**Hand-over after the visit to the solar plant builder**

They wire ground-mounted solar plants and want a second source for the female half of a single-pole, latching, sealed cable plug. Installers fit it on site to string cable. It must plug into male halves already hanging on the modules. They need 2,000,000 a year at a factory cost under 0.40 euro.

**The male half (fixed), measured from its front face**
- Smooth mouth 9.7 mm, 5 mm deep; then an 8.1 mm bore with two flats 7.4 mm apart, to 23 mm deep.
- 4 mm pin, at full diameter from 11 mm inward.
- Sleeve around the bore, 12 mm outside.
- Two opposite catches, facing the flats: 6 mm wide, with holding faces 6.8 mm behind the front face and straight edges 7.9 mm from the axis.

**Cable**
- Class 5 copper, 2.5 to 6 mm²; jacket 5.0 to 7.0 mm.

**Electrical**
- 1500 V DC; 30 A on 4 and 6 mm², 22 A on 2.5 mm².
- At most 0.5 W lost at 30 A.
- Creepage of 20 mm or more when mated.
- Unplugged, a 12 mm test finger mustn't touch live metal.
- Approval to IEC 62852; plastics V-0; plus sign on the body.

**Handling**
- Plugs in by hand with 70 N at most; parts only with the forked tool that installers carry.
- Plugged halves hold 80 N; the cable holds 80 N.
- Their spanners are set to 1.5 N m. Whatever they tighten mustn't shake loose.

**Place**
- Outdoors in the sun, -40 to +85 °C, IP67 when mated.
- It's threaded through 22 mm holes in the frames, and has 80 mm of length behind them.

The designer's answer:

## What the numbers ask for

Positions run forward from the shoulder that meets the male half. Four cases govern:

- **Pull:** 80 N on the latches, so 40 N each, and 80 N on the cable.
- **Tightening:** 1.5 N m on an M15 thread gives about 1500/(0.2 × 15) = 500 N of thrust.
- **Current:** 30 A with 0.5 W lost allows 0.55 milliohm from strands to pin.
- **Jacket:** the gland must pass 7.0 mm and close on 5.0 mm.

The 22 mm hole rules out a gland beside the contact. Everything lies in line, at 19.2 mm across flange and nut. The length is 22.5 mm of nose plus 48.2 mm behind the shoulder, 70.7 mm with the nut run on loosely.

## Four choices that set the layout

| Question | Chosen | Alternative | Why it loses |
|---|---|---|---|
| Socket | rolled copper strip with a separate spring band | turned from bar | 5.5 mm bar, 34 mm long, weighs 7.2 g; the rolled part about 1.5 g. At some 9 euro/kg that is 5 cents of a 40-cent aim |
| Holding the contact | spring ring in the bore | spring fingers moulded in the bore | deep undercuts that an axial core can't form |
| Gripping the cable | fingers that press a rubber sleeve inward | rubber bush squeezed endwise | from bore 7 to 5 inside a 10 mm wall, the bush must shorten by a third |
| Carrying the fingers | separate claw | fingers on the housing | saves a mould, but then nothing clamps the seal's collar against the housing |

## A nose that keeps fingers off the socket

The socket's mouth lies 6.5 mm behind the nose tip, and the hole in front of it is 4.4 mm, widened to 5.0 at the tip. A 12 mm finger can't follow. The pin allows little more: its full diameter ends at 11 mm, and the springs press at 12 mm, or 11.55 when contact and band both sit back in their play.

The 8.0 mm nose has flats that key it. Between flats and bore 0.65 mm of plastic remains; under the O-ring groove it is 0.77 mm. The male sleeve covers both.

A 7 x 1.5 O-ring sits on a 7.5 mm groove. The gap to the 9.7 mm mouth is 1.1 mm, so it is squeezed by (1.5 - 1.1)/1.5 = 27 %, a little less once stretched.

## Latch arms that bend, but hold only by friction

The arms are part of the housing, which costs no extra piece. Each is 5.5 mm wide, and tapers from 1.5 mm at the root to 1.15 at the barb. To pass the catch, the barb comes in by 8.4 - 7.9 = 0.5 mm. At even thickness the root strain is 1.5 × 1.5 × 0.5/6.9² = 2.4 %; the taper lowers it.

A pull on the outer side of an arm bends its tip inward, toward release. So the barb's face hooks back by 0.2 mm over its height, and doesn't turn into a ramp as the arm bends. A flat catch then bears on the barb's outer edge, 1.13 mm off the arm's middle, and 40 N gives 40 × 1.13/1.21 + 40/6.3 = about 44 MPa beside the barb, where moist polyamide yields at 50 or so. A barb out to 8.6 mm on an arm of 0.93 would make it 69, so the barb is kept low and the arm thick beside it, but thin at its tip. The overlap of 0.5 mm is slim, and since the barb is round and the catch straight, it falls to 0.04 at the arm's sides. At a stiffness of some 1,200 MPa the pull alone would bend the barb in by about 0.6 and free it; a friction of 0.2 at the catch cuts that to about 0.2. So the hold hangs on friction: the arm needs a stiffer section or grade, with its strain worked out again, and then a test on moist parts.

## Copper for current, other metals for springs

The contact is 0.35 mm copper. Its neck is the narrowest place, at 3.0 mm², or 10 A/mm². Copper from end to end adds about 0.12 milliohm and leaves the rest for crimp and springs.

Seven bowed louvres form a 3.74 mm circle, so the pin lifts each by 0.13 mm. With free ends that takes 6 × 128,000 × 0.2 × 0.13/5.8² = 590 MPa. Half-hard copper would yield, so the band is beryllium copper, 0.2 mm thick. The force is at least 3.5 N per louvre; stiffer ends raise both force and stress. I estimate 7 N, to be tested.

Behind, six barbs on the contact spread the ring's nine tines by 0.3 mm and click in front of them, at any turn. The tines see 1.5 × 0.3 × 0.3/5² × 190,000 = 1,030 MPa, hence spring-hard stainless. Nine spurs at the ring's rear spring out in front of a small bead in the bore, and carry the pull into the housing.

## A gland that closes 2 mm on the jacket

The claw has 12 fingers with 1 mm slots, which let the tips come in by 12/(2π) = 1.9 mm. The nut's 35° cone meets them after 2.4 mm of its 5.3 mm travel, and presses them in by 1.8 mm at most. Only silicone grips the jacket.

Thrust passes through the claw's ring onto a step in the housing, at about 500/12 = 42 MPa; that is near the yield of moist polyamide, so its creep in the heat is still to be calculated. Six dogs stop the claw from turning. The seated claw squeezes the seal's collar from 2.4 to 2.0 mm, which shuts the path round the seal's outside.

Friction alone could let the nut shake loose. Two pawls on the neck engage 12 teeth in the nut's mouth over the last 3.0 mm, so they are in reach just before the fingers are pressed.

## Seven made pieces, one bought

| Piece | Material | Process | What it asks of the shape |
|---|---|---|---|
| Housing | PA6 V0 | injection moulding, laser marking | splits part through the arms; pockets and windows lie along their pull |
| Gland nut | PA6 V0 | injection moulding, unscrewing core | flutes draw rearward, teeth forward |
| Clamping claw | PA6 V0 | injection moulding | slots open at the tips |
| Cable seal | silicone | compression moulding | parting at the collar, off the bore |
| Socket contact | copper ETP, silver-plated | progressive die, rolling | one thickness; tongues on flat lands |
| Contact band | beryllium copper, silver-plated | progressive die, rolling | louvres on flat lands; open gap |
| Retaining ring | stainless spring steel 301 | progressive die, rolling | butted seam |
| O-ring 7 x 1.5 | silicone | bought | - |

Two million a year pays for all these tools. Cross pockets core the body to a 1.6 mm web, so that no lump slows the cooling. The spine between them carries the plus sign. Black plastic stands the sun, and silicone stays soft at -40 °C.

## Order of assembly

1. Press the ring into the housing from the rear until its spurs spring out.
2. Roll the O-ring into its groove.
3. Insert the seal, collar first, then the claw with its notches on the dogs.
4. Run the nut on by about three turns.
5. Put the band into the contact and roll the mouth in over it.
6. On site: crimp, push the contact in until it clicks, tug, tighten the nut.

## Check against the brief

| Target | Verdict |
|---|---|
| Fits the male half | nominal sizes fit: nose 8.0 in 8.1, boss 9.2 in 9.7, flats at most 7.2 in 7.4, barb's edge at 6.9 behind the catch's 6.8; whether moulding tolerance and moist swelling leave the gaps of 0.1 open must be worked out |
| 22 mm hole; 80 mm length | met: 19.2; 70.7 |
| Conductor 2.5 to 6 mm² | crimp to be tested at both ends |
| Jacket 5.0 to 7.0 mm | not shown: a 7.0 jacket just fills the seal's bore, and on 5.0 the nut ends at the flange, with no travel left; bore and travel need room for tolerances |
| 30 A (22 A on 2.5 mm²), 0.5 W | to be tested; estimate 0.39 milliohm, 0.35 W |
| 1500 V | to be tested, mated |
| Creepage 20 mm | met: 22.5 mm along the nose from the pin's root, 25 from crimp to the tightened nut's end |
| Test finger | met: socket 6.5 mm deep |
| Plug in with 70 N | to be tested; estimate 45 N |
| Latches hold 80 N | not shown: without friction the pull frees the barb, so the arm must be stiffened, then tested on moist parts; estimate 44 MPa in bending, against the 50 or so at which moist polyamide yields, and less at +85 °C |
| Parts only with the tool | to be tested, see below |
| Cable holds 80 N | to be tested; estimate 95 N on a 5.0 jacket |
| 1.5 N m; nut stays tight | to be tested, above all on a 7.0 jacket, where the nut stops soonest and the pawls reach least far into the teeth; creep of the step under the claw to be calculated |
| IP67, -40 to +85 °C, IEC 62852 | to be tested |
| V-0; plus sign | plus sign met, 2.7 mm on the spine; V-0 by the material's name, to be confirmed from the grade's card for the 0.65 mm wall |
| 0.40 euro | not costed: pieces, plating and assembly have yet to be priced; served by the rolled contact, moulded-in latches and cored body |

Weak spots, all open; the buyer has yet to say whether the last three will do:

- **Release:** pressing a barb in by 0.5 mm brings the arm's tip in by 0.7 to 0.9 mm, from 7.25 mm off the axis to 6.3 at the nearest, and the thick part beside the barb from 6.7 to about 6.2. The sleeve lies at 6.0, so 0.2 mm is all the margin, and the tolerances must still be set against it; a barb 0.7 mm over the catch would leave the tip hardly any.
- **Unplugged:** creepage from socket to nose tip is only about 6.5 mm, so the voltage rating holds mated, and open ends need a cap.
- **Service:** the contact can't be taken out again; a faulty connector is cut off.
- **Switching:** nothing quenches an arc, so the current must be off before unplugging. The housing says so in the words that such plugs carry in the trade, DO NOT DISCONNECT UNDER LOAD. A laser writes them in three lines of narrow letters, 1.5 mm high, on the plain top of the body, which is 12 mm long, because raised letters there would lock in the mould. This takes a black grade that the laser turns pale; that the words outlast the sun is to be tested.

design.py (build123d, millimetres) builds the pieces and their assembly, and ends with product, the parts list, where each made piece names the folder of its shop programs. Its other words: bodies: what moves as one, the first standing still; joins: how the copies of a body hold; joints: a tree, each at 0 in the pose drawn; holds_by: the pair that keeps a setting, or hand, or load; flexible: thin and springy; stops: copies that meet at the end of a range; followers: pushed along until they touch; order: each copy with the way it comes from, and how far; show: about six seconds of the product at work; stands: false if it is held, hung or bolted down; set: formed after fitting; comes_out: pulls right out; bends: pressed aside as the other moves; limbs: a latch, tab or flap that bends as part of its piece; yearly: how many are made in a year; spec: the ratings, loads, sizes and flows of such a product; tools: tool points with their payload.

FILE: design.py
"""Female PV cable connector, 1500 V DC, 30 A. Every piece lies along X; x = 0 is the shoulder that meets the male half."""
from math import copysign, cos, pi, radians, sin, tan

from build123d import *


DRAFT, LEAST_DRAFT = 1, 0.5
BORE_TAPER = tan(radians(LEAST_DRAFT))

# Mating end: PV female (barrel 8.0, step 9.2 with an O-ring, two latch arms)
NOSE_R, NOSE_L, EDGE_ROUND = 4.0, 22.5, 0.3
NOSE_FLATS = 6.9  # at the tip; they widen with the bore's draft, to leave an even wall of 0.65
BOSS_R, BOSS_L, BOSS_CONE = 4.6, 4.0, 1.2
ORING_BORE, ORING_CORD, ORING_X = 7, 1.5, 2.5
GROOVE_R, GROOVE_W, GROOVE_ROUND = 3.75, 2.1, 0.3  # squeezes the ring by a quarter in the male's mouth of 9.7
ARM_L, ARM_IN, ARM_OUT, ARM_TIP, ARM_NECK, ARM_UNDER = 10.3, 6.15, 7.65, 7.25, 7.85, 6.7  # between the last two the arm is 1.15 thick, beside the barb
ARM_W = 5.5
BARB_X, BARB_R, BARB_RAMP, BARB_RAKE, BARB_BLEND = 7.1, 8.4, 35, 0.2, 2
BARB_HOLE_D, BARB_HOLE_AT = 0.6, (8.3, 7.4)
MARK_DEPTH, NOSE_MARK_D, NOSE_MARK_X, NECK_MARK_D = 0.1, 2.5, 13.5, 1.7

# Body
BODY_R, BODY_FLATS = 9.2, 11.4
FLANGE_R, FLANGE_X, FLANGE_T = 9.6, -20.4, 1.9
CONE_X, WAIST_X, WAIST_END, WAIST_R = -10.4, -5.2, -2.4, 7.05
CONE_SLOPE = (BODY_R - WAIST_R) / (WAIST_X - CONE_X)
PANEL_FROM, PANEL_TO, PANEL_WIDE, PANEL_NARROW, PANEL_DEPTH = -9.4, -6.1, 12.4, 8.2, 0.3
POCKET_XS, POCKET_W, SPINE_W, CORE_R = (-17.2, -13.5), 1.7, 3.1, 5.0
WINDOW_FROM, WINDOW_KNEE, WINDOW_TO, WINDOW_IN, WINDOW_HEEL, WINDOW_OUT = -7.9, -5.3, -2.1, 4.35, 5.95, 6.85
WEB = 1.6  # the floor between opposite pockets and windows
PLUS_L, PLUS_W, PLUS_H = 2.7, 0.5, 0.3

# Neck and ratchet pawls
THREAD_D, THREAD_END, NECK_R, COLLAR_R = 15, -24.7, 6.9, 7.15
PITCH = 1.5
PAWL_X, PAWL_W, PAWL_L, PAWL_T, PAWL_TIP, PAWL_HEEL = -22.3, 2.2, 4.5, 1.0, 6.9, 2.5
NOTCH_X, NOTCH_Z = -24.1, 4.8

# Rear end and bore; the claw stands on a step in the mouth, where dogs keep it from turning
REAR_X, CLAW_X, SEAT_X = -35, -32.5, -30.5
PIN_HOLE_R, SOCKET_R, CABLE_R, SEAT_R, MOUTH_R, MOUTH_CHAMFER = 2.2, 2.85, 3.8, 5.35, 5.9, 0.15  # the contact slides in with 0.2 of play over its corners
DOGS, DOG_R, DOG_W, DOG_H, DOG_DRAFT, DOG_PLAY = 6, 5.4, 1.2, 0.8, 3, 0.1

# Gland nut, run on loosely; it is tightened to 1.5 N m, which on the thinnest cable brings it to the flange
NUT_R, NUT_L, NUT_GAP, NUT_TAPER = 9.6, 22.5, 5.3, 1.1
NUT_DOME_L, NUT_DOME_R, NUT_BLEND, NUT_ROUND = 4.6, 8.2, 12, 2
FLUTES, FLUTE_W, FLUTE_FLOOR, FLUTE_DEPTH, PLAIN_L = 12, 3.15, 1.1, 0.65, 4.9
NUT_X = FLANGE_X - NUT_GAP
TEETH, TOOTH_TIP_R, TOOTH_ROOT_R, RATCHET_L = 12, 7.9, 8.45, 3.5
TOOTH_LAND, TOOTH_RAMP, TOOTH_BACK = 0.08, 0.5, 0.12  # shares of the pitch; only a spanner forces the pawls over the steep back
NUT_THREAD_FROM, NUT_THREAD_END = THREAD_END - FLANGE_X - 0.3, REAR_X - FLANGE_X - 0.5
NUT_BORE_R, GLAND_ANGLE, NUT_HOLE_R, NUT_LIP = 6.65, 35, 3.65, 0.8
CORINGS, CORING_R, CORING_W, CORING_ARC, CORING_DEPTH = 8, 6.6, 1.1, 24, 2

# Cable seal and claw for IEC 62930 cable of 5.0 to 7.0; only the rubber touches the jacket
SEAL_BORE_R, SEAL_R, SEAL_BEAD, SEAL_LEAD, COLLAR_SQUEEZE = 3.5, 5, 0.3, 0.3, 0.4
FINGERS, SLOT_W, SLOT_ROUND, CLAW_RING, CLAW_L = 12, 1, 0.3, 1.6, 9.9
CLAW_R, KNEE_R, FINGER_RAMP, FINGER_DROP = 5.8, 5.7, 0.8, 0.25
SEAL_COLLAR = SEAT_X - CLAW_X + COLLAR_SQUEEZE
SEAL_L = SEAL_COLLAR + CLAW_L

# Contact, band and ring are rolled in steps, with their tongues on the flat lands between
LANDS, RING_LANDS, SEAM, TONGUE_W, TONGUE_ROOT, SHEAR_GAP = 8, 10, 0.04, 1.3, 0.3, 0.02
LAND_W, CONTACT_LAND_W = TONGUE_W + 0.05, 1.55

# Socket contact for the 4 mm PV male pin, set back from the nose's tip, and its band of louvres
CONTACT_R, CONTACT_T, SET_BACK, TUBE_L, NECK_L, NECK_H, WING_L, WING_H = 2.25, 0.35, 6.5, 26, 3, 0.3, 5, 1.3
LIP_R, LIP_OUT, LIP_ROUND, LANCE_W, LANCE_L, LANCE_RISE, STOP_L = 2.1, 2.76, 0.6, 0.8, 1.2, 0.4, 1.2
BAND_T, BAND_RIM, BAND_PLAY, LOUVRE_L, LOUVRE_BOW, LOUVRE_FOOT = 0.2, 1.5, 0.15, 5.8, 0.18, 0.6
CONTACT_X, BAND_R, BAND_L = NOSE_L - SET_BACK, CONTACT_R - BAND_T, BAND_RIM + TONGUE_ROOT + LOUVRE_L + LOUVRE_FOOT
TUBE_END, BAND_X = CONTACT_X - TUBE_L, CONTACT_X - CONTACT_T - BAND_PLAY - BAND_L
WING_X = TUBE_END - NECK_L

# Retaining ring, pressed against a shoulder: its tines spring in behind the contact's barbs, its spurs out before a bead of the bore
RING_X, RING_R, RING_T, RING_RIM, RING_SEAT_R, CHAMBER_R, CLICK_PLAY = -6.5, 3.3, 0.3, 1.2, 3.66, 3.35, 0.3
TINE_L, TINE_R, SPUR_L, SPUR_RISE, BEAD_H, BEAD_L = 5, 2.7, 4, 0.2, 0.17, 2
RING_END = RING_X - TINE_L - RING_RIM

# The rolled sections as (inner radius, strip, lands, width of a land), and the tongues as (x, radius of the inner face) from root to tip
CONTACT_ROLL, BAND_ROLL, RING_ROLL = (CONTACT_R, CONTACT_T, LANDS, CONTACT_LAND_W), (BAND_R, BAND_T, LANDS, LAND_W), (RING_R, RING_T, RING_LANDS, LAND_W)
LANCE = [(RING_X + CLICK_PLAY + LANCE_L, CONTACT_R), (RING_X + CLICK_PLAY, CONTACT_R + LANCE_RISE)]
STOP = [(BAND_X - BAND_PLAY - STOP_L, CONTACT_R), (BAND_X - BAND_PLAY, BAND_R)]
LOUVRE = [(-BAND_RIM, BAND_R), *[(LOUVRE_FOOT - BAND_L + LOUVRE_L * share, BAND_R - bow) for share, bow in ((1, 0), (0.5, LOUVRE_BOW), (0, 0))], (-BAND_L, BAND_R)]
TINE = [(RING_X - TINE_L, RING_R), (RING_X, TINE_R)]
SPUR = [(RING_END, RING_R), (RING_END - TONGUE_ROOT, RING_R), (RING_END - TONGUE_ROOT - SPUR_L, RING_R + SPUR_RISE)]

# The lands that carry tongues, counted from the lowest; the seam lies in the top one
LOUVRE_LANDS, TINE_LANDS = range(1 - LANDS // 2, LANDS // 2), range(1 - RING_LANDS // 2, RING_LANDS // 2)
LANCE_LANDS, STOP_LANDS = [k for k in LOUVRE_LANDS if k], LOUVRE_LANDS[::2]

SIDES = (Plane.XZ, Plane.XZ.rotated((180, 0, 0)))


def around(*angles):
    return Locations([Rot(angle, 0, 0) for angle in angles])


def turned(*points):
    """The solid of revolution about X of an outline of (x, radius)."""
    with BuildPart() as solid:
        with BuildSketch(Plane.XZ):
            Polygon(*points, align=None)
        revolve(axis=Axis.X)
    return solid.part


def make_dogs(play=0, inner=DOG_R):
    """The dogs on a face at x = 0, one under every second finger; with play, the notches that take them."""
    with BuildPart() as dogs:
        with BuildSketch(Plane.YZ):
            with PolarLocations(inner, DOGS, start_angle=90):
                Rectangle(MOUTH_R + 0.2 - inner, DOG_W + 2 * play, align=(Align.MIN, Align.CENTER))
        extrude(amount=-DOG_H, taper=DOG_DRAFT)
    return dogs.part


def make_bore():
    """The step that stops the contact, its guide, the room for its barbs, the ring's shoulder, seat and bead, the cable's way, the seal's seat and the claw's step."""
    guide_end, rim, bead = LANCE[0][0] + 2, TINE[0][0], SPUR[-1][0] - 0.2
    with BuildPart() as bore:
        add(turned(
            (CONTACT_X, 0), (CONTACT_X, SOCKET_R), (guide_end, SOCKET_R + (CONTACT_X - guide_end) * BORE_TAPER), (RING_X, CHAMBER_R),
            (RING_X, RING_SEAT_R - TINE_L * BORE_TAPER), (rim, RING_SEAT_R), (RING_END, RING_SEAT_R),
            (bead + 1, RING_SEAT_R + BEAD_H), (bead + 0.1, RING_SEAT_R + BEAD_H + 0.01), (bead, RING_SEAT_R),
            (bead - BEAD_L, RING_SEAT_R + BEAD_L * BORE_TAPER), (bead - BEAD_L - 0.5, CABLE_R), (SEAT_X, CABLE_R + (bead - SEAT_X) * BORE_TAPER),
            (SEAT_X, SEAT_R - SEAL_COLLAR * BORE_TAPER), (CLAW_X, SEAT_R), (CLAW_X, MOUTH_R),
            (REAR_X + MOUTH_CHAMFER, MOUTH_R + (CLAW_X - REAR_X) * BORE_TAPER), (REAR_X, MOUTH_R + MOUTH_CHAMFER), (REAR_X, 0)))
        with Locations((CLAW_X, 0, 0)):
            add(make_dogs(), mode=Mode.SUBTRACT)
    return bore.part


def make_pin_hole():
    return turned((CONTACT_X, 0), (CONTACT_X, PIN_HOLE_R), (NOSE_L - EDGE_ROUND, PIN_HOLE_R + SET_BACK * BORE_TAPER), (NOSE_L, PIN_HOLE_R + EDGE_ROUND), (NOSE_L, 0))


def make_arm():
    """The upper latch arm; its barb hooks back, so that a pull doesn't cam it out, and is rounded about the connector's axis."""
    ramp, land = (BARB_R - ARM_TIP) / tan(radians(BARB_RAMP)), 0.2
    with BuildPart() as arm:
        with BuildSketch(Plane.XZ) as outline:
            Polygon((-0.2, ARM_IN), (BARB_X, ARM_UNDER), (ARM_L, ARM_TIP), (ARM_L, ARM_TIP + land), (ARM_L - ramp, BARB_R + land), (BARB_X - BARB_RAKE, BARB_R + land),
                    (BARB_X - BARB_RAKE, BARB_R), (BARB_X, ARM_NECK), (-0.2, ARM_OUT), align=None)
            fillet(outline.vertices().group_by(Axis.Y)[-1].sort_by(Axis.X)[-1], BARB_BLEND)
        extrude(amount=ARM_W / 2, both=True)
        Cylinder(BARB_R, 3 * ARM_L, rotation=(0, 90, 0), mode=Mode.INTERSECT)
        with BuildSketch(Plane.XZ.offset(ARM_W / 2), Plane.XZ.offset(-ARM_W / 2)):
            with Locations(BARB_HOLE_AT):
                Circle(BARB_HOLE_D / 2)
        extrude(amount=BARB_HOLE_D, both=True, mode=Mode.SUBTRACT)
    return arm.part


def make_pawl():
    """The upper pawl: it grows from the neck's collar and points the way that the nut tightens."""
    under = PAWL_TIP - PAWL_T
    with BuildPart() as pawl:
        with BuildSketch(Plane.YZ.offset(PAWL_X)):
            Polygon((PAWL_HEEL, under + 0.4), (0, COLLAR_R + 0.1), (-PAWL_L, PAWL_TIP), (-PAWL_L, under),
                    (PAWL_HEEL, under - (PAWL_L + PAWL_HEEL) * BORE_TAPER), align=None)
        extrude(amount=PAWL_W / 2, both=True)
        chamfer(pawl.edges().filter_by(Axis.Z).group_by(Axis.Y)[0].sort_by(Axis.X)[0], 0.4)
    return pawl.part


def make_corings():
    """What is cored out of one side of the body: four cross pockets and two windows."""
    with BuildPart() as corings:
        with BuildSketch(Plane.XZ.offset(WEB / 2)):
            with Locations([(x, (SPINE_W + BODY_R) / 2) for x in POCKET_XS]):
                SlotOverall(BODY_R, POCKET_W, rotation=90)
        extrude(amount=BODY_R, taper=-DRAFT)
        Cylinder(CORE_R, -2 * FLANGE_X, rotation=(0, 90, 0), mode=Mode.SUBTRACT)
        with BuildSketch(Plane.XZ.offset(BODY_FLATS / 2 + 0.5)) as window:
            Polygon((WINDOW_TO, WINDOW_IN), (WINDOW_TO, WINDOW_OUT), (WINDOW_FROM, WINDOW_OUT), (WINDOW_FROM, WINDOW_HEEL), (WINDOW_KNEE, WINDOW_IN), align=None)
            fillet(window.vertices(), 0.4)
        extrude(amount=(WEB - BODY_FLATS) / 2 - 0.5, taper=DRAFT)
        mirror(about=Plane.XY)
    return corings.part


def make_panel():
    """The sunk trapezoid in the body's cone."""
    with BuildPart() as panel:
        with BuildSketch(Plane.XZ.offset(BODY_FLATS / 2)) as outline:
            Polygon((PANEL_FROM, -PANEL_WIDE / 2), (PANEL_TO, -PANEL_NARROW / 2), (PANEL_TO, PANEL_NARROW / 2), (PANEL_FROM, PANEL_WIDE / 2), align=None)
            fillet(outline.vertices(), 0.2)
        extrude(amount=BODY_R - BODY_FLATS / 2, taper=-DRAFT)
        add(turned((CONE_X, 0), (CONE_X, BODY_R - PANEL_DEPTH), (WAIST_X, WAIST_R - PANEL_DEPTH), (WAIST_X, 0)), mode=Mode.SUBTRACT)
    return panel.part


def make_housing_outside():
    flange_end, lead, lean = FLANGE_X + FLANGE_T, 0.6 * PITCH, 0.1
    groove_from, groove_to = ORING_X - GROOVE_W / 2, ORING_X + GROOVE_W / 2
    with BuildPart() as housing:
        # thread, neck, flange, body and the boss with its groove; the end faces lean for draft
        with BuildSketch(Plane.XZ) as outline:
            Polygon((REAR_X, 0), (REAR_X, THREAD_D / 2 - lead), (REAR_X + lead, THREAD_D / 2), (THREAD_END, THREAD_D / 2), (NOTCH_X, NECK_R),
                    (FLANGE_X - lean, NECK_R), (FLANGE_X, FLANGE_R), (flange_end, FLANGE_R), (flange_end + lean, BODY_R), (-lean, BODY_R), (0, BOSS_R),
                    (groove_from, BOSS_R), (groove_from + lean / 2, GROOVE_R), (groove_to - lean / 2, GROOVE_R), (groove_to, BOSS_R),
                    (BOSS_L, BOSS_R), (BOSS_L + BOSS_CONE, BOSS_R - BOSS_CONE), (BOSS_L + BOSS_CONE, 0), align=None)
            rims = outline.vertices().group_by(Axis.Y)
            fillet([*rims[-1], rims[-2].sort_by(Axis.X)[-1]], EDGE_ROUND)
            fillet(outline.vertices().filter_by_position(Axis.Y, GROOVE_R - 0.01, GROOVE_R + 0.01), GROOVE_ROUND)
        revolve(axis=Axis.X)
        # nose with its keying flats
        with BuildPart():
            with BuildSketch(Plane.YZ.offset(NOSE_L)):
                Rectangle(2 * BOSS_R, NOSE_FLATS)
            extrude(amount=BOSS_L - NOSE_L, taper=-LEAST_DRAFT)
            Cylinder(NOSE_R, 2 * NOSE_L, rotation=(0, 90, 0), mode=Mode.INTERSECT)
        fillet(housing.edges().group_by(Axis.X)[-1], EDGE_ROUND)
        # two flats, out of which the cone and the waist stand
        with BuildPart(mode=Mode.SUBTRACT):
            with BuildSketch(*[side.offset(BODY_FLATS / 2) for side in SIDES]):
                with Locations((CONE_X / 2, 0)):
                    Rectangle(1 - CONE_X, 3 * BODY_R)
            extrude(amount=BODY_R)
            add(turned((CONE_X - 1, 0), (CONE_X - 1, BODY_R + CONE_SLOPE), (WAIST_X, WAIST_R), (WAIST_END, WAIST_R),
                       (1, WAIST_R + (WAIST_END - 1) * CONE_SLOPE), (1, 0)), mode=Mode.SUBTRACT)
        add(make_panel(), mode=Mode.SUBTRACT)
        # the neck's collar, and a notch under each pawl
        with Locations((PAWL_X, 0, 0)):
            Cylinder(COLLAR_R, PAWL_W, rotation=(0, 90, 0))
        with BuildSketch(*SIDES):
            with Locations((NOTCH_X, NOTCH_Z)):
                Rectangle(FLANGE_X - lean - NOTCH_X, THREAD_D / 2 - NOTCH_Z, align=Align.MIN)
        extrude(amount=NECK_R, taper=-LEAST_DRAFT, mode=Mode.SUBTRACT)
        with around(0, 180):
            add([make_arm(), make_pawl()])
            add(make_corings(), mode=Mode.SUBTRACT)
        # polarity sign and ejector marks
        with BuildSketch(Plane.XZ.offset(BODY_R + PLUS_H)):
            with Locations((sum(POCKET_XS) / 2, 0)):
                Rectangle(PLUS_L, PLUS_W)
                Rectangle(PLUS_W, PLUS_L)
        extrude(amount=-2 * PLUS_H)
        for x, r, d in ((NOSE_MARK_X, NOSE_R, NOSE_MARK_D), (PAWL_X, COLLAR_R, NECK_MARK_D)):
            with BuildPart(mode=Mode.SUBTRACT):
                with BuildSketch(Plane.XZ):
                    with Locations((x, 0)):
                        Circle(d / 2)
                extrude(amount=BODY_R)
                Cylinder(r - MARK_DEPTH, -2 * REAR_X, rotation=(0, 90, 0), mode=Mode.SUBTRACT)
    return housing.part


def make_housing():
    with BuildPart() as housing:
        add(make_housing_outside())
        add([make_bore(), make_pin_hole()], mode=Mode.SUBTRACT)
    return housing.part


def make_nut_bore():
    """The thread, the room for the claw, the cone that closes its fingers, and the cable's hole."""
    lip = NUT_LIP - NUT_L
    cone = lip + (NUT_BORE_R - NUT_HOLE_R) / tan(radians(GLAND_ANGLE))
    return turned((0, 0), (0, THREAD_D / 2), (NUT_THREAD_END, THREAD_D / 2), (NUT_THREAD_END - 0.8, NUT_BORE_R + (NUT_THREAD_END - cone) * BORE_TAPER),
                  (cone, NUT_BORE_R), (lip, NUT_HOLE_R), (-NUT_L, NUT_HOLE_R), (-NUT_L, 0))


def make_ratchet():
    """The toothed mouth of the nut."""
    tooth = ((TOOTH_TIP_R, 0), (TOOTH_TIP_R, TOOTH_LAND), (TOOTH_ROOT_R, TOOTH_LAND + TOOTH_RAMP), (TOOTH_ROOT_R, 1 - TOOTH_BACK))
    corners = [(r, radians(360 / TEETH * (k + share))) for k in range(TEETH) for r, share in tooth]
    with BuildPart() as ratchet:
        with BuildSketch(Plane.YZ):
            Polygon(*[(r * cos(angle), r * sin(angle)) for r, angle in corners], align=None)
        extrude(amount=-RATCHET_L, taper=LEAST_DRAFT)
    return ratchet.part


def make_nut_outside():
    """Its front face is at x = 0."""
    taper = tan(radians(NUT_TAPER))
    with BuildPart() as flute:
        with BuildSketch(Plane.YZ.offset(-PLAIN_L)):
            with Locations((0, NUT_R - PLAIN_L * taper - FLUTE_DEPTH)):
                Polygon((-FLUTE_FLOOR / 2, 0), (FLUTE_FLOOR / 2, 0), (FLUTE_W / 2, FLUTE_DEPTH), (-FLUTE_W / 2, FLUTE_DEPTH), align=None)
        extrude(amount=NUT_L, dir=(-1, 0, -taper))
    with BuildPart() as nut:
        with BuildSketch(Plane.XZ) as outline:
            Polygon((0, 0), (0, NUT_R), (NUT_DOME_L - NUT_L, NUT_R - (NUT_L - NUT_DOME_L) * taper), (-NUT_L, NUT_DOME_R), (-NUT_L, 0), align=None)
            fillet(outline.vertices().group_by(Axis.X)[1], NUT_BLEND)
            fillet(outline.vertices().group_by(Axis.X)[0].sort_by(Axis.Y)[-1], NUT_ROUND)
        revolve(axis=Axis.X)
        with around(*[360 / FLUTES * (k + 0.5) for k in range(FLUTES)]):
            add(flute.part, mode=Mode.SUBTRACT)
        # the thick end is cored from the rear
        with BuildSketch(Plane.YZ.offset(-NUT_L)):
            with PolarLocations(0, CORINGS):
                SlotArc(Edge.make_circle(CORING_R, start_angle=0, end_angle=CORING_ARC), CORING_W)
        extrude(amount=CORING_DEPTH, taper=LEAST_DRAFT, mode=Mode.SUBTRACT)
    return nut.part


def make_nut():
    with BuildPart() as nut:
        add(make_nut_outside())
        add([make_nut_bore(), make_ratchet()], mode=Mode.SUBTRACT)
    return nut.part


def make_seal_bore():
    return turned((0, 0), (0, SEAL_BORE_R + SEAL_L * BORE_TAPER), (SEAL_LEAD - SEAL_L, SEAL_BORE_R), (-SEAL_L, SEAL_BORE_R + SEAL_LEAD), (-SEAL_L, 0))


def make_seal():
    """Its collar's face is at x = 0; the bead presses into the housing's seat, and the seated claw squeezes the collar against its floor."""
    with BuildPart() as seal:
        add(turned((0, 0), (0, SEAT_R - 0.2), *[(-SEAL_COLLAR * share, SEAT_R + SEAL_BEAD) for share in (0.4, 0.7)], (-SEAL_COLLAR, SEAT_R),
                   (-SEAL_COLLAR, SEAL_R), (-SEAL_L, SEAL_R - CLAW_L * BORE_TAPER), (-SEAL_L, 0)))
        add(make_seal_bore(), mode=Mode.SUBTRACT)
    return seal.part


def make_claw_outside():
    return turned((0, 0), (0, CLAW_R), (FINGER_RAMP - CLAW_L, KNEE_R), (-CLAW_L, KNEE_R - FINGER_DROP), (-CLAW_L, 0))


def make_claw_room():
    """The bore, and the notches for the dogs."""
    return turned((0, 0), (0, SEAL_R), (-CLAW_L, SEAL_R - CLAW_L * BORE_TAPER), (-CLAW_L, 0)) + (make_dogs(DOG_PLAY, SEAL_BORE_R) & make_claw_outside())


def make_claw():
    """The face that stands on the housing is at x = 0."""
    with BuildPart() as slot:
        with BuildSketch(Plane.YZ.offset(-CLAW_RING)):
            with Locations((0, SEAL_R)):
                Rectangle(SLOT_W, SEAL_R)
        extrude(amount=-CLAW_L, taper=-LEAST_DRAFT)
        fillet(slot.edges().group_by(Axis.X)[-1].filter_by(Axis.Z), SLOT_ROUND)
    with BuildPart() as claw:
        add(make_claw_outside())
        add(make_claw_room(), mode=Mode.SUBTRACT)
        with around(*[360 / FINGERS * (k + 0.5) for k in range(FINGERS)]):
            add(slot.part, mode=Mode.SUBTRACT)
    return claw.part


def bend_radius(inner, t, lands, land):
    return inner - land / 2 / tan(pi / lands)


def rolled(inner, t, lands, land):
    """The section of a strip that is rolled in steps, with its lands at the radius inner."""
    with BuildSketch(mode=Mode.PRIVATE) as section:
        for r, mode in ((inner + t, Mode.ADD), (inner, Mode.SUBTRACT)):
            with BuildSketch(mode=mode) as face:
                RegularPolygon(r, lands, major_radius=False, rotation=90 + 180 / lands)
                fillet(face.vertices(), bend_radius(r, t, lands, land))
    return section.sketch


def make_tongue(path, t, width):
    """A tongue on the lowest land."""
    with BuildPart() as tongue:
        with BuildSketch(Plane.XZ):
            Polygon(*[(x, -r) for x, r in path], *[(x, -r - t) for x, r in path[::-1]], align=None)
        extrude(amount=width / 2, both=True)
    return tongue.part


def make_cut(path, width):
    """The window in the lowest land from which a tongue is lanced."""
    (root, r), tip = path[0], path[-1][0]
    with BuildPart() as cut:
        with Locations(((root + tip + copysign(SHEAR_GAP, tip - root)) / 2, 0, -r)):
            Box(abs(tip - root) + SHEAR_GAP, width + 2 * SHEAR_GAP, r)
    return cut.part


def make_open_contact():
    """The contact as stamped, before the band goes in."""
    with BuildPart() as contact:
        with BuildSketch(Plane.YZ.offset(CONTACT_X)):
            add(rolled(*CONTACT_ROLL))
        extrude(amount=-TUBE_L)
        with BuildSketch(Plane.YZ.offset(TUBE_END)):
            add(rolled(*CONTACT_ROLL))
            split(bisect_by=Plane.XZ.offset(-NECK_H), keep=Keep.TOP)
        extrude(amount=-NECK_L - WING_L)
        with Locations([(WING_X - WING_L / 2, side * (CONTACT_R + CONTACT_T / 2), WING_H / 2) for side in (-1, 1)]):
            Box(WING_L, CONTACT_T, WING_H)
        # six short barbs, four stops behind the band, and the seam
        for path, lands in ((LANCE, LANCE_LANDS), (STOP, STOP_LANDS)):
            with around(*[360 / LANDS * k for k in lands]):
                add(make_cut(path, LANCE_W), mode=Mode.SUBTRACT)
                add(make_tongue(path, CONTACT_T, LANCE_W))
        with Locations((0, 0, CONTACT_R)):
            Box(2 * TUBE_L, SEAM, CONTACT_R, mode=Mode.SUBTRACT)
    return contact.part


def make_contact():
    """Its mouth is rolled in over the band, and the round nose leads it into the ring."""
    with BuildPart() as contact:
        add(make_open_contact())
        with BuildSketch(Plane.YZ.offset(CONTACT_X)):
            Circle(CONTACT_R + 0.6 * CONTACT_T)
            Circle(LIP_R, mode=Mode.SUBTRACT)
            Rectangle(SEAM, 2 * CONTACT_R, align=(Align.CENTER, Align.MIN), mode=Mode.SUBTRACT)
        extrude(amount=-CONTACT_T)
        with BuildSketch(Plane.XZ):
            with Locations((CONTACT_X - LIP_ROUND, LIP_OUT - LIP_ROUND)):
                Rectangle(LIP_ROUND, LIP_ROUND, align=Align.MIN)
                Circle(LIP_ROUND, mode=Mode.SUBTRACT)
        revolve(axis=Axis.X, mode=Mode.SUBTRACT)
    return contact.part


def make_band():
    """Seven bowed louvres, each of which presses on the pin with about 7 N and on the socket's wall with both ends. The rear rim is at x = 0."""
    with BuildPart() as band:
        with BuildSketch(Plane.YZ):
            add(rolled(*BAND_ROLL))
            with Locations((0, BAND_R - bend_radius(*BAND_ROLL))):  # the gap that lets it spring in
                Polygon((-LAND_W / 2, 0), (LAND_W / 2, 0), (LAND_W / 2 + BAND_R, BAND_R), (-LAND_W / 2 - BAND_R, BAND_R), align=None, mode=Mode.SUBTRACT)
        extrude(amount=-BAND_RIM)
        # the front rim is parted into a foot for each louvre
        with around(*[360 / LANDS * k for k in LOUVRE_LANDS]):
            add(make_tongue(LOUVRE, BAND_T, TONGUE_W))
    return band.part


def make_ring():
    """A butted sleeve with nine spurs and nine tines, which form a funnel for the contact; the posts between the tines stand on the shoulder."""
    with BuildPart() as ring:
        with BuildSketch(Plane.YZ.offset(RING_X)):
            add(rolled(*RING_ROLL))
            Rectangle(SEAM, 2 * RING_R, align=(Align.CENTER, Align.MIN), mode=Mode.SUBTRACT)
        extrude(amount=RING_END - RING_X)
        with around(*[360 / RING_LANDS * k for k in TINE_LANDS]):
            add(make_cut(TINE, TONGUE_W), mode=Mode.SUBTRACT)
            add([make_tongue(path, RING_T, TONGUE_W) for path in (TINE, SPUR)])
    return ring.part


def make_oring():
    with BuildPart() as oring:
        Torus((ORING_BORE + ORING_CORD) / 2, ORING_CORD / 2)
    return oring.part


AXIS_Z = NUT_R

if __name__ == "__main__":
    assembly = Compound(children=[
        Location((0, 0, AXIS_Z)) * make_housing(),  # Housing-1
        Location((NUT_X, 0, AXIS_Z)) * make_nut(),  # Gland nut-1
        Location((ORING_X, 0, AXIS_Z), (0, 90, 0)) * make_oring(),  # O-ring-1
        Location((SEAT_X + COLLAR_SQUEEZE, 0, AXIS_Z)) * make_seal(),  # Cable seal-1
        Location((CLAW_X, 0, AXIS_Z)) * make_claw(),  # Clamping claw-1
        Location((0, 0, AXIS_Z)) * make_ring(),  # Retaining ring-1
        Location((0, 0, AXIS_Z)) * make_contact(),  # Socket contact-1
        Location((BAND_X, 0, AXIS_Z), (0, 180, 0)) * make_band(),  # Contact band-1
    ])


def limb(name, of, x, turn, corners, root, axis, travel):
    """A springy part of the piece that stands at x, given as it lies at the top and then turned about the connector's axis."""
    def spun(point):
        return Vector(point).rotate(Axis.X, turn)
    spans = list(zip(*map(spun, corners)))
    return {"name": name, "of": of, "box": [list(map(min, spans)), list(map(max, spans))],
            "at": spun(root) + Vector(x, 0, AXIS_Z), "axis": spun(axis), "range": [0, travel]}


REAR, FRONT, HALVES = [-1, 0, 0], [1, 0, 0], (("upper", 0), ("lower", 180))
LATCH_TRAVEL, PAWL_TRAVEL, FINGER_TRAVEL = 5, 6, 14
NUT_OFF, NUT_TIGHT = 360 * (REAR_X - NUT_X) / PITCH, 360 * NUT_GAP / PITCH
HOUSING_THREAD = {"male": True, "d": THREAD_D, "pitch": PITCH, "from": [REAR_X, 0, 0], "to": [THREAD_END, 0, 0]}
NUT_THREAD = {"male": False, "d": THREAD_D, "pitch": PITCH, "from": [NUT_THREAD_FROM, 0, 0], "to": [NUT_THREAD_END, 0, 0]}
FINGER_ROOT = -CLAW_RING - SLOT_ROUND - 0.1
FINGER_CORNERS = [(x, side * (r * tan(radians(180 / FINGERS)) - SLOT_W / 2 + 0.02), r)
                  for x in (FINGER_ROOT, -CLAW_L - 1) for side in (-1, 1) for r in (SEAL_R - 0.3, CLAW_R + 0.1)]
LATCHES = [limb(f"{name} latch", "Housing-1", 0, turn, [(0.1, -ARM_W, ARM_IN - 0.5), (ARM_L + 1, ARM_W, BODY_R)],
                (0.1, 0, (ARM_IN + ARM_OUT) / 2), (0, 1, 0), LATCH_TRAVEL) for name, turn in HALVES]
PAWLS = [limb(f"{name} pawl", "Housing-1", 0, turn, [(PAWL_X - PAWL_W / 2 - 0.1, -0.1, NOTCH_Z + 0.7), (PAWL_X + PAWL_W / 2 + 0.1, -PAWL_L - 1, THREAD_D / 2)],
              (PAWL_X, -0.1, PAWL_TIP - PAWL_T / 2), FRONT, PAWL_TRAVEL) for name, turn in HALVES]
CLAW_FINGERS = [limb(f"finger {k + 1}", "Clamping claw-1", CLAW_X, 360 / FINGERS * k, FINGER_CORNERS,
                     (FINGER_ROOT, 0, (SEAL_R + CLAW_R) / 2), (0, -1, 0), FINGER_TRAVEL) for k in range(FINGERS)]

product = {
    "name": "Female PV cable connector",
    "yearly": 2000000,
    "pieces": {
        "Housing": {"folder": "housing", "material": "PA6 V0", "finish": "black plastic", "threads": [HOUSING_THREAD]},  # laser-marked on top: DO NOT DISCONNECT UNDER LOAD
        "Gland nut": {"folder": "gland_nut", "material": "PA6 V0", "finish": "black plastic", "threads": [NUT_THREAD]},
        "Clamping claw": {"folder": "clamping_claw", "material": "PA6 V0", "finish": "black plastic"},
        "Cable seal": {"folder": "cable_seal", "material": "silicone", "finish": "black rubber"},
        "Socket contact": {"folder": "socket_contact", "material": "copper ETP", "finish": "silver", "set": True},  # half-hard strip
        "Contact band": {"folder": "contact_band", "material": "beryllium copper", "finish": "silver", "flexible": True},  # mill-hardened strip
        "Retaining ring": {"folder": "retaining_ring", "material": "stainless spring steel 301", "finish": "stainless steel"},
        "O-ring": {"bought": f"ORING {ORING_BORE}x{ORING_CORD}", "material": "silicone", "finish": "#a52a14 rubber"},
    },
    "bodies": {"housing": ["Housing-1"], "nut": ["Gland nut-1"]},
    "joins": [["Retaining ring-1", "Housing-1", "press"], ["Socket contact-1", "Retaining ring-1", "snap"], ["Socket contact-1", "Contact band-1", "stake"]],
    # both pawls hold the nut, over the last 3 of its travel; further out only the friction of the thread does
    "joints": [{"name": "gland", "type": "screw", "on": "housing", "moves": "nut", "at": [NUT_X, 0, AXIS_Z], "axis": FRONT, "pitch": PITCH,
                "range": [NUT_OFF, NUT_TIGHT], "comes_out": True, "holds_by": ["upper pawl", "Gland nut-1"]}],
    "stops": [{"joint": "gland", "at": NUT_TIGHT, "between": ["Gland nut-1", "Housing-1"]}],
    "limbs": LATCHES + PAWLS + CLAW_FINGERS,
    "followers": [{"joint": part["name"], "between": [part["name"], "Gland nut-1"], "toward": -1} for part in PAWLS + CLAW_FINGERS],
    "bends": [["Cable seal-1", "Clamping claw-1"]],
    "order": [
        {"put": ["Housing-1"]},
        {"put": ["Retaining ring-1"], "from": REAR, "travel": 32},
        {"put": ["O-ring-1"], "from": FRONT, "travel": 24},
        {"put": ["Cable seal-1"], "from": REAR, "travel": 8},
        {"put": ["Clamping claw-1"], "from": REAR, "travel": 12},
        {"put": ["Gland nut-1"], "from": REAR, "travel": 20},
        {"group": "contact", "steps": [{"put": ["Socket contact-1"]}, {"put": ["Contact band-1"], "from": FRONT, "travel": 14}]},
        {"put": ["@contact"], "from": REAR, "travel": 72},
    ],
    "show": [{"move": {"gland": NUT_TIGHT}, "seconds": 3},
             {"move": {latch["name"]: LATCH_TRAVEL for latch in LATCHES}, "seconds": 0.8},
             {"move": {latch["name"]: 0 for latch in LATCHES}, "seconds": 0.4},
             {"move": {"gland": 0}, "seconds": 2}],
    "stands": False,
    "spec": {"mates": [["Housing-1", "PV female"]],
             "swap": {"pull": REAR, "grip": "Housing-1", "release": "upper latch", "live": False, "tools": True},  # the tool presses both latches
             # IP67 holds only when it is mated and the gland is tight on a cable
             "volts": 1500, "amps": 30, "hz": 0, "bil_kv": 8, "watts_lost": 0.35, "ip": 67, "grams": 12, "size": [71, 2 * NUT_R, 2 * NUT_R],
             "loads": [{"joint": "gland", "newton_metres": 1.5},
                       {"on": "Housing-1", "newtons": 80, "way": FRONT, "at": [BARB_X, 0, AXIS_Z + ARM_NECK]}]},  # both barbs share this pull
}
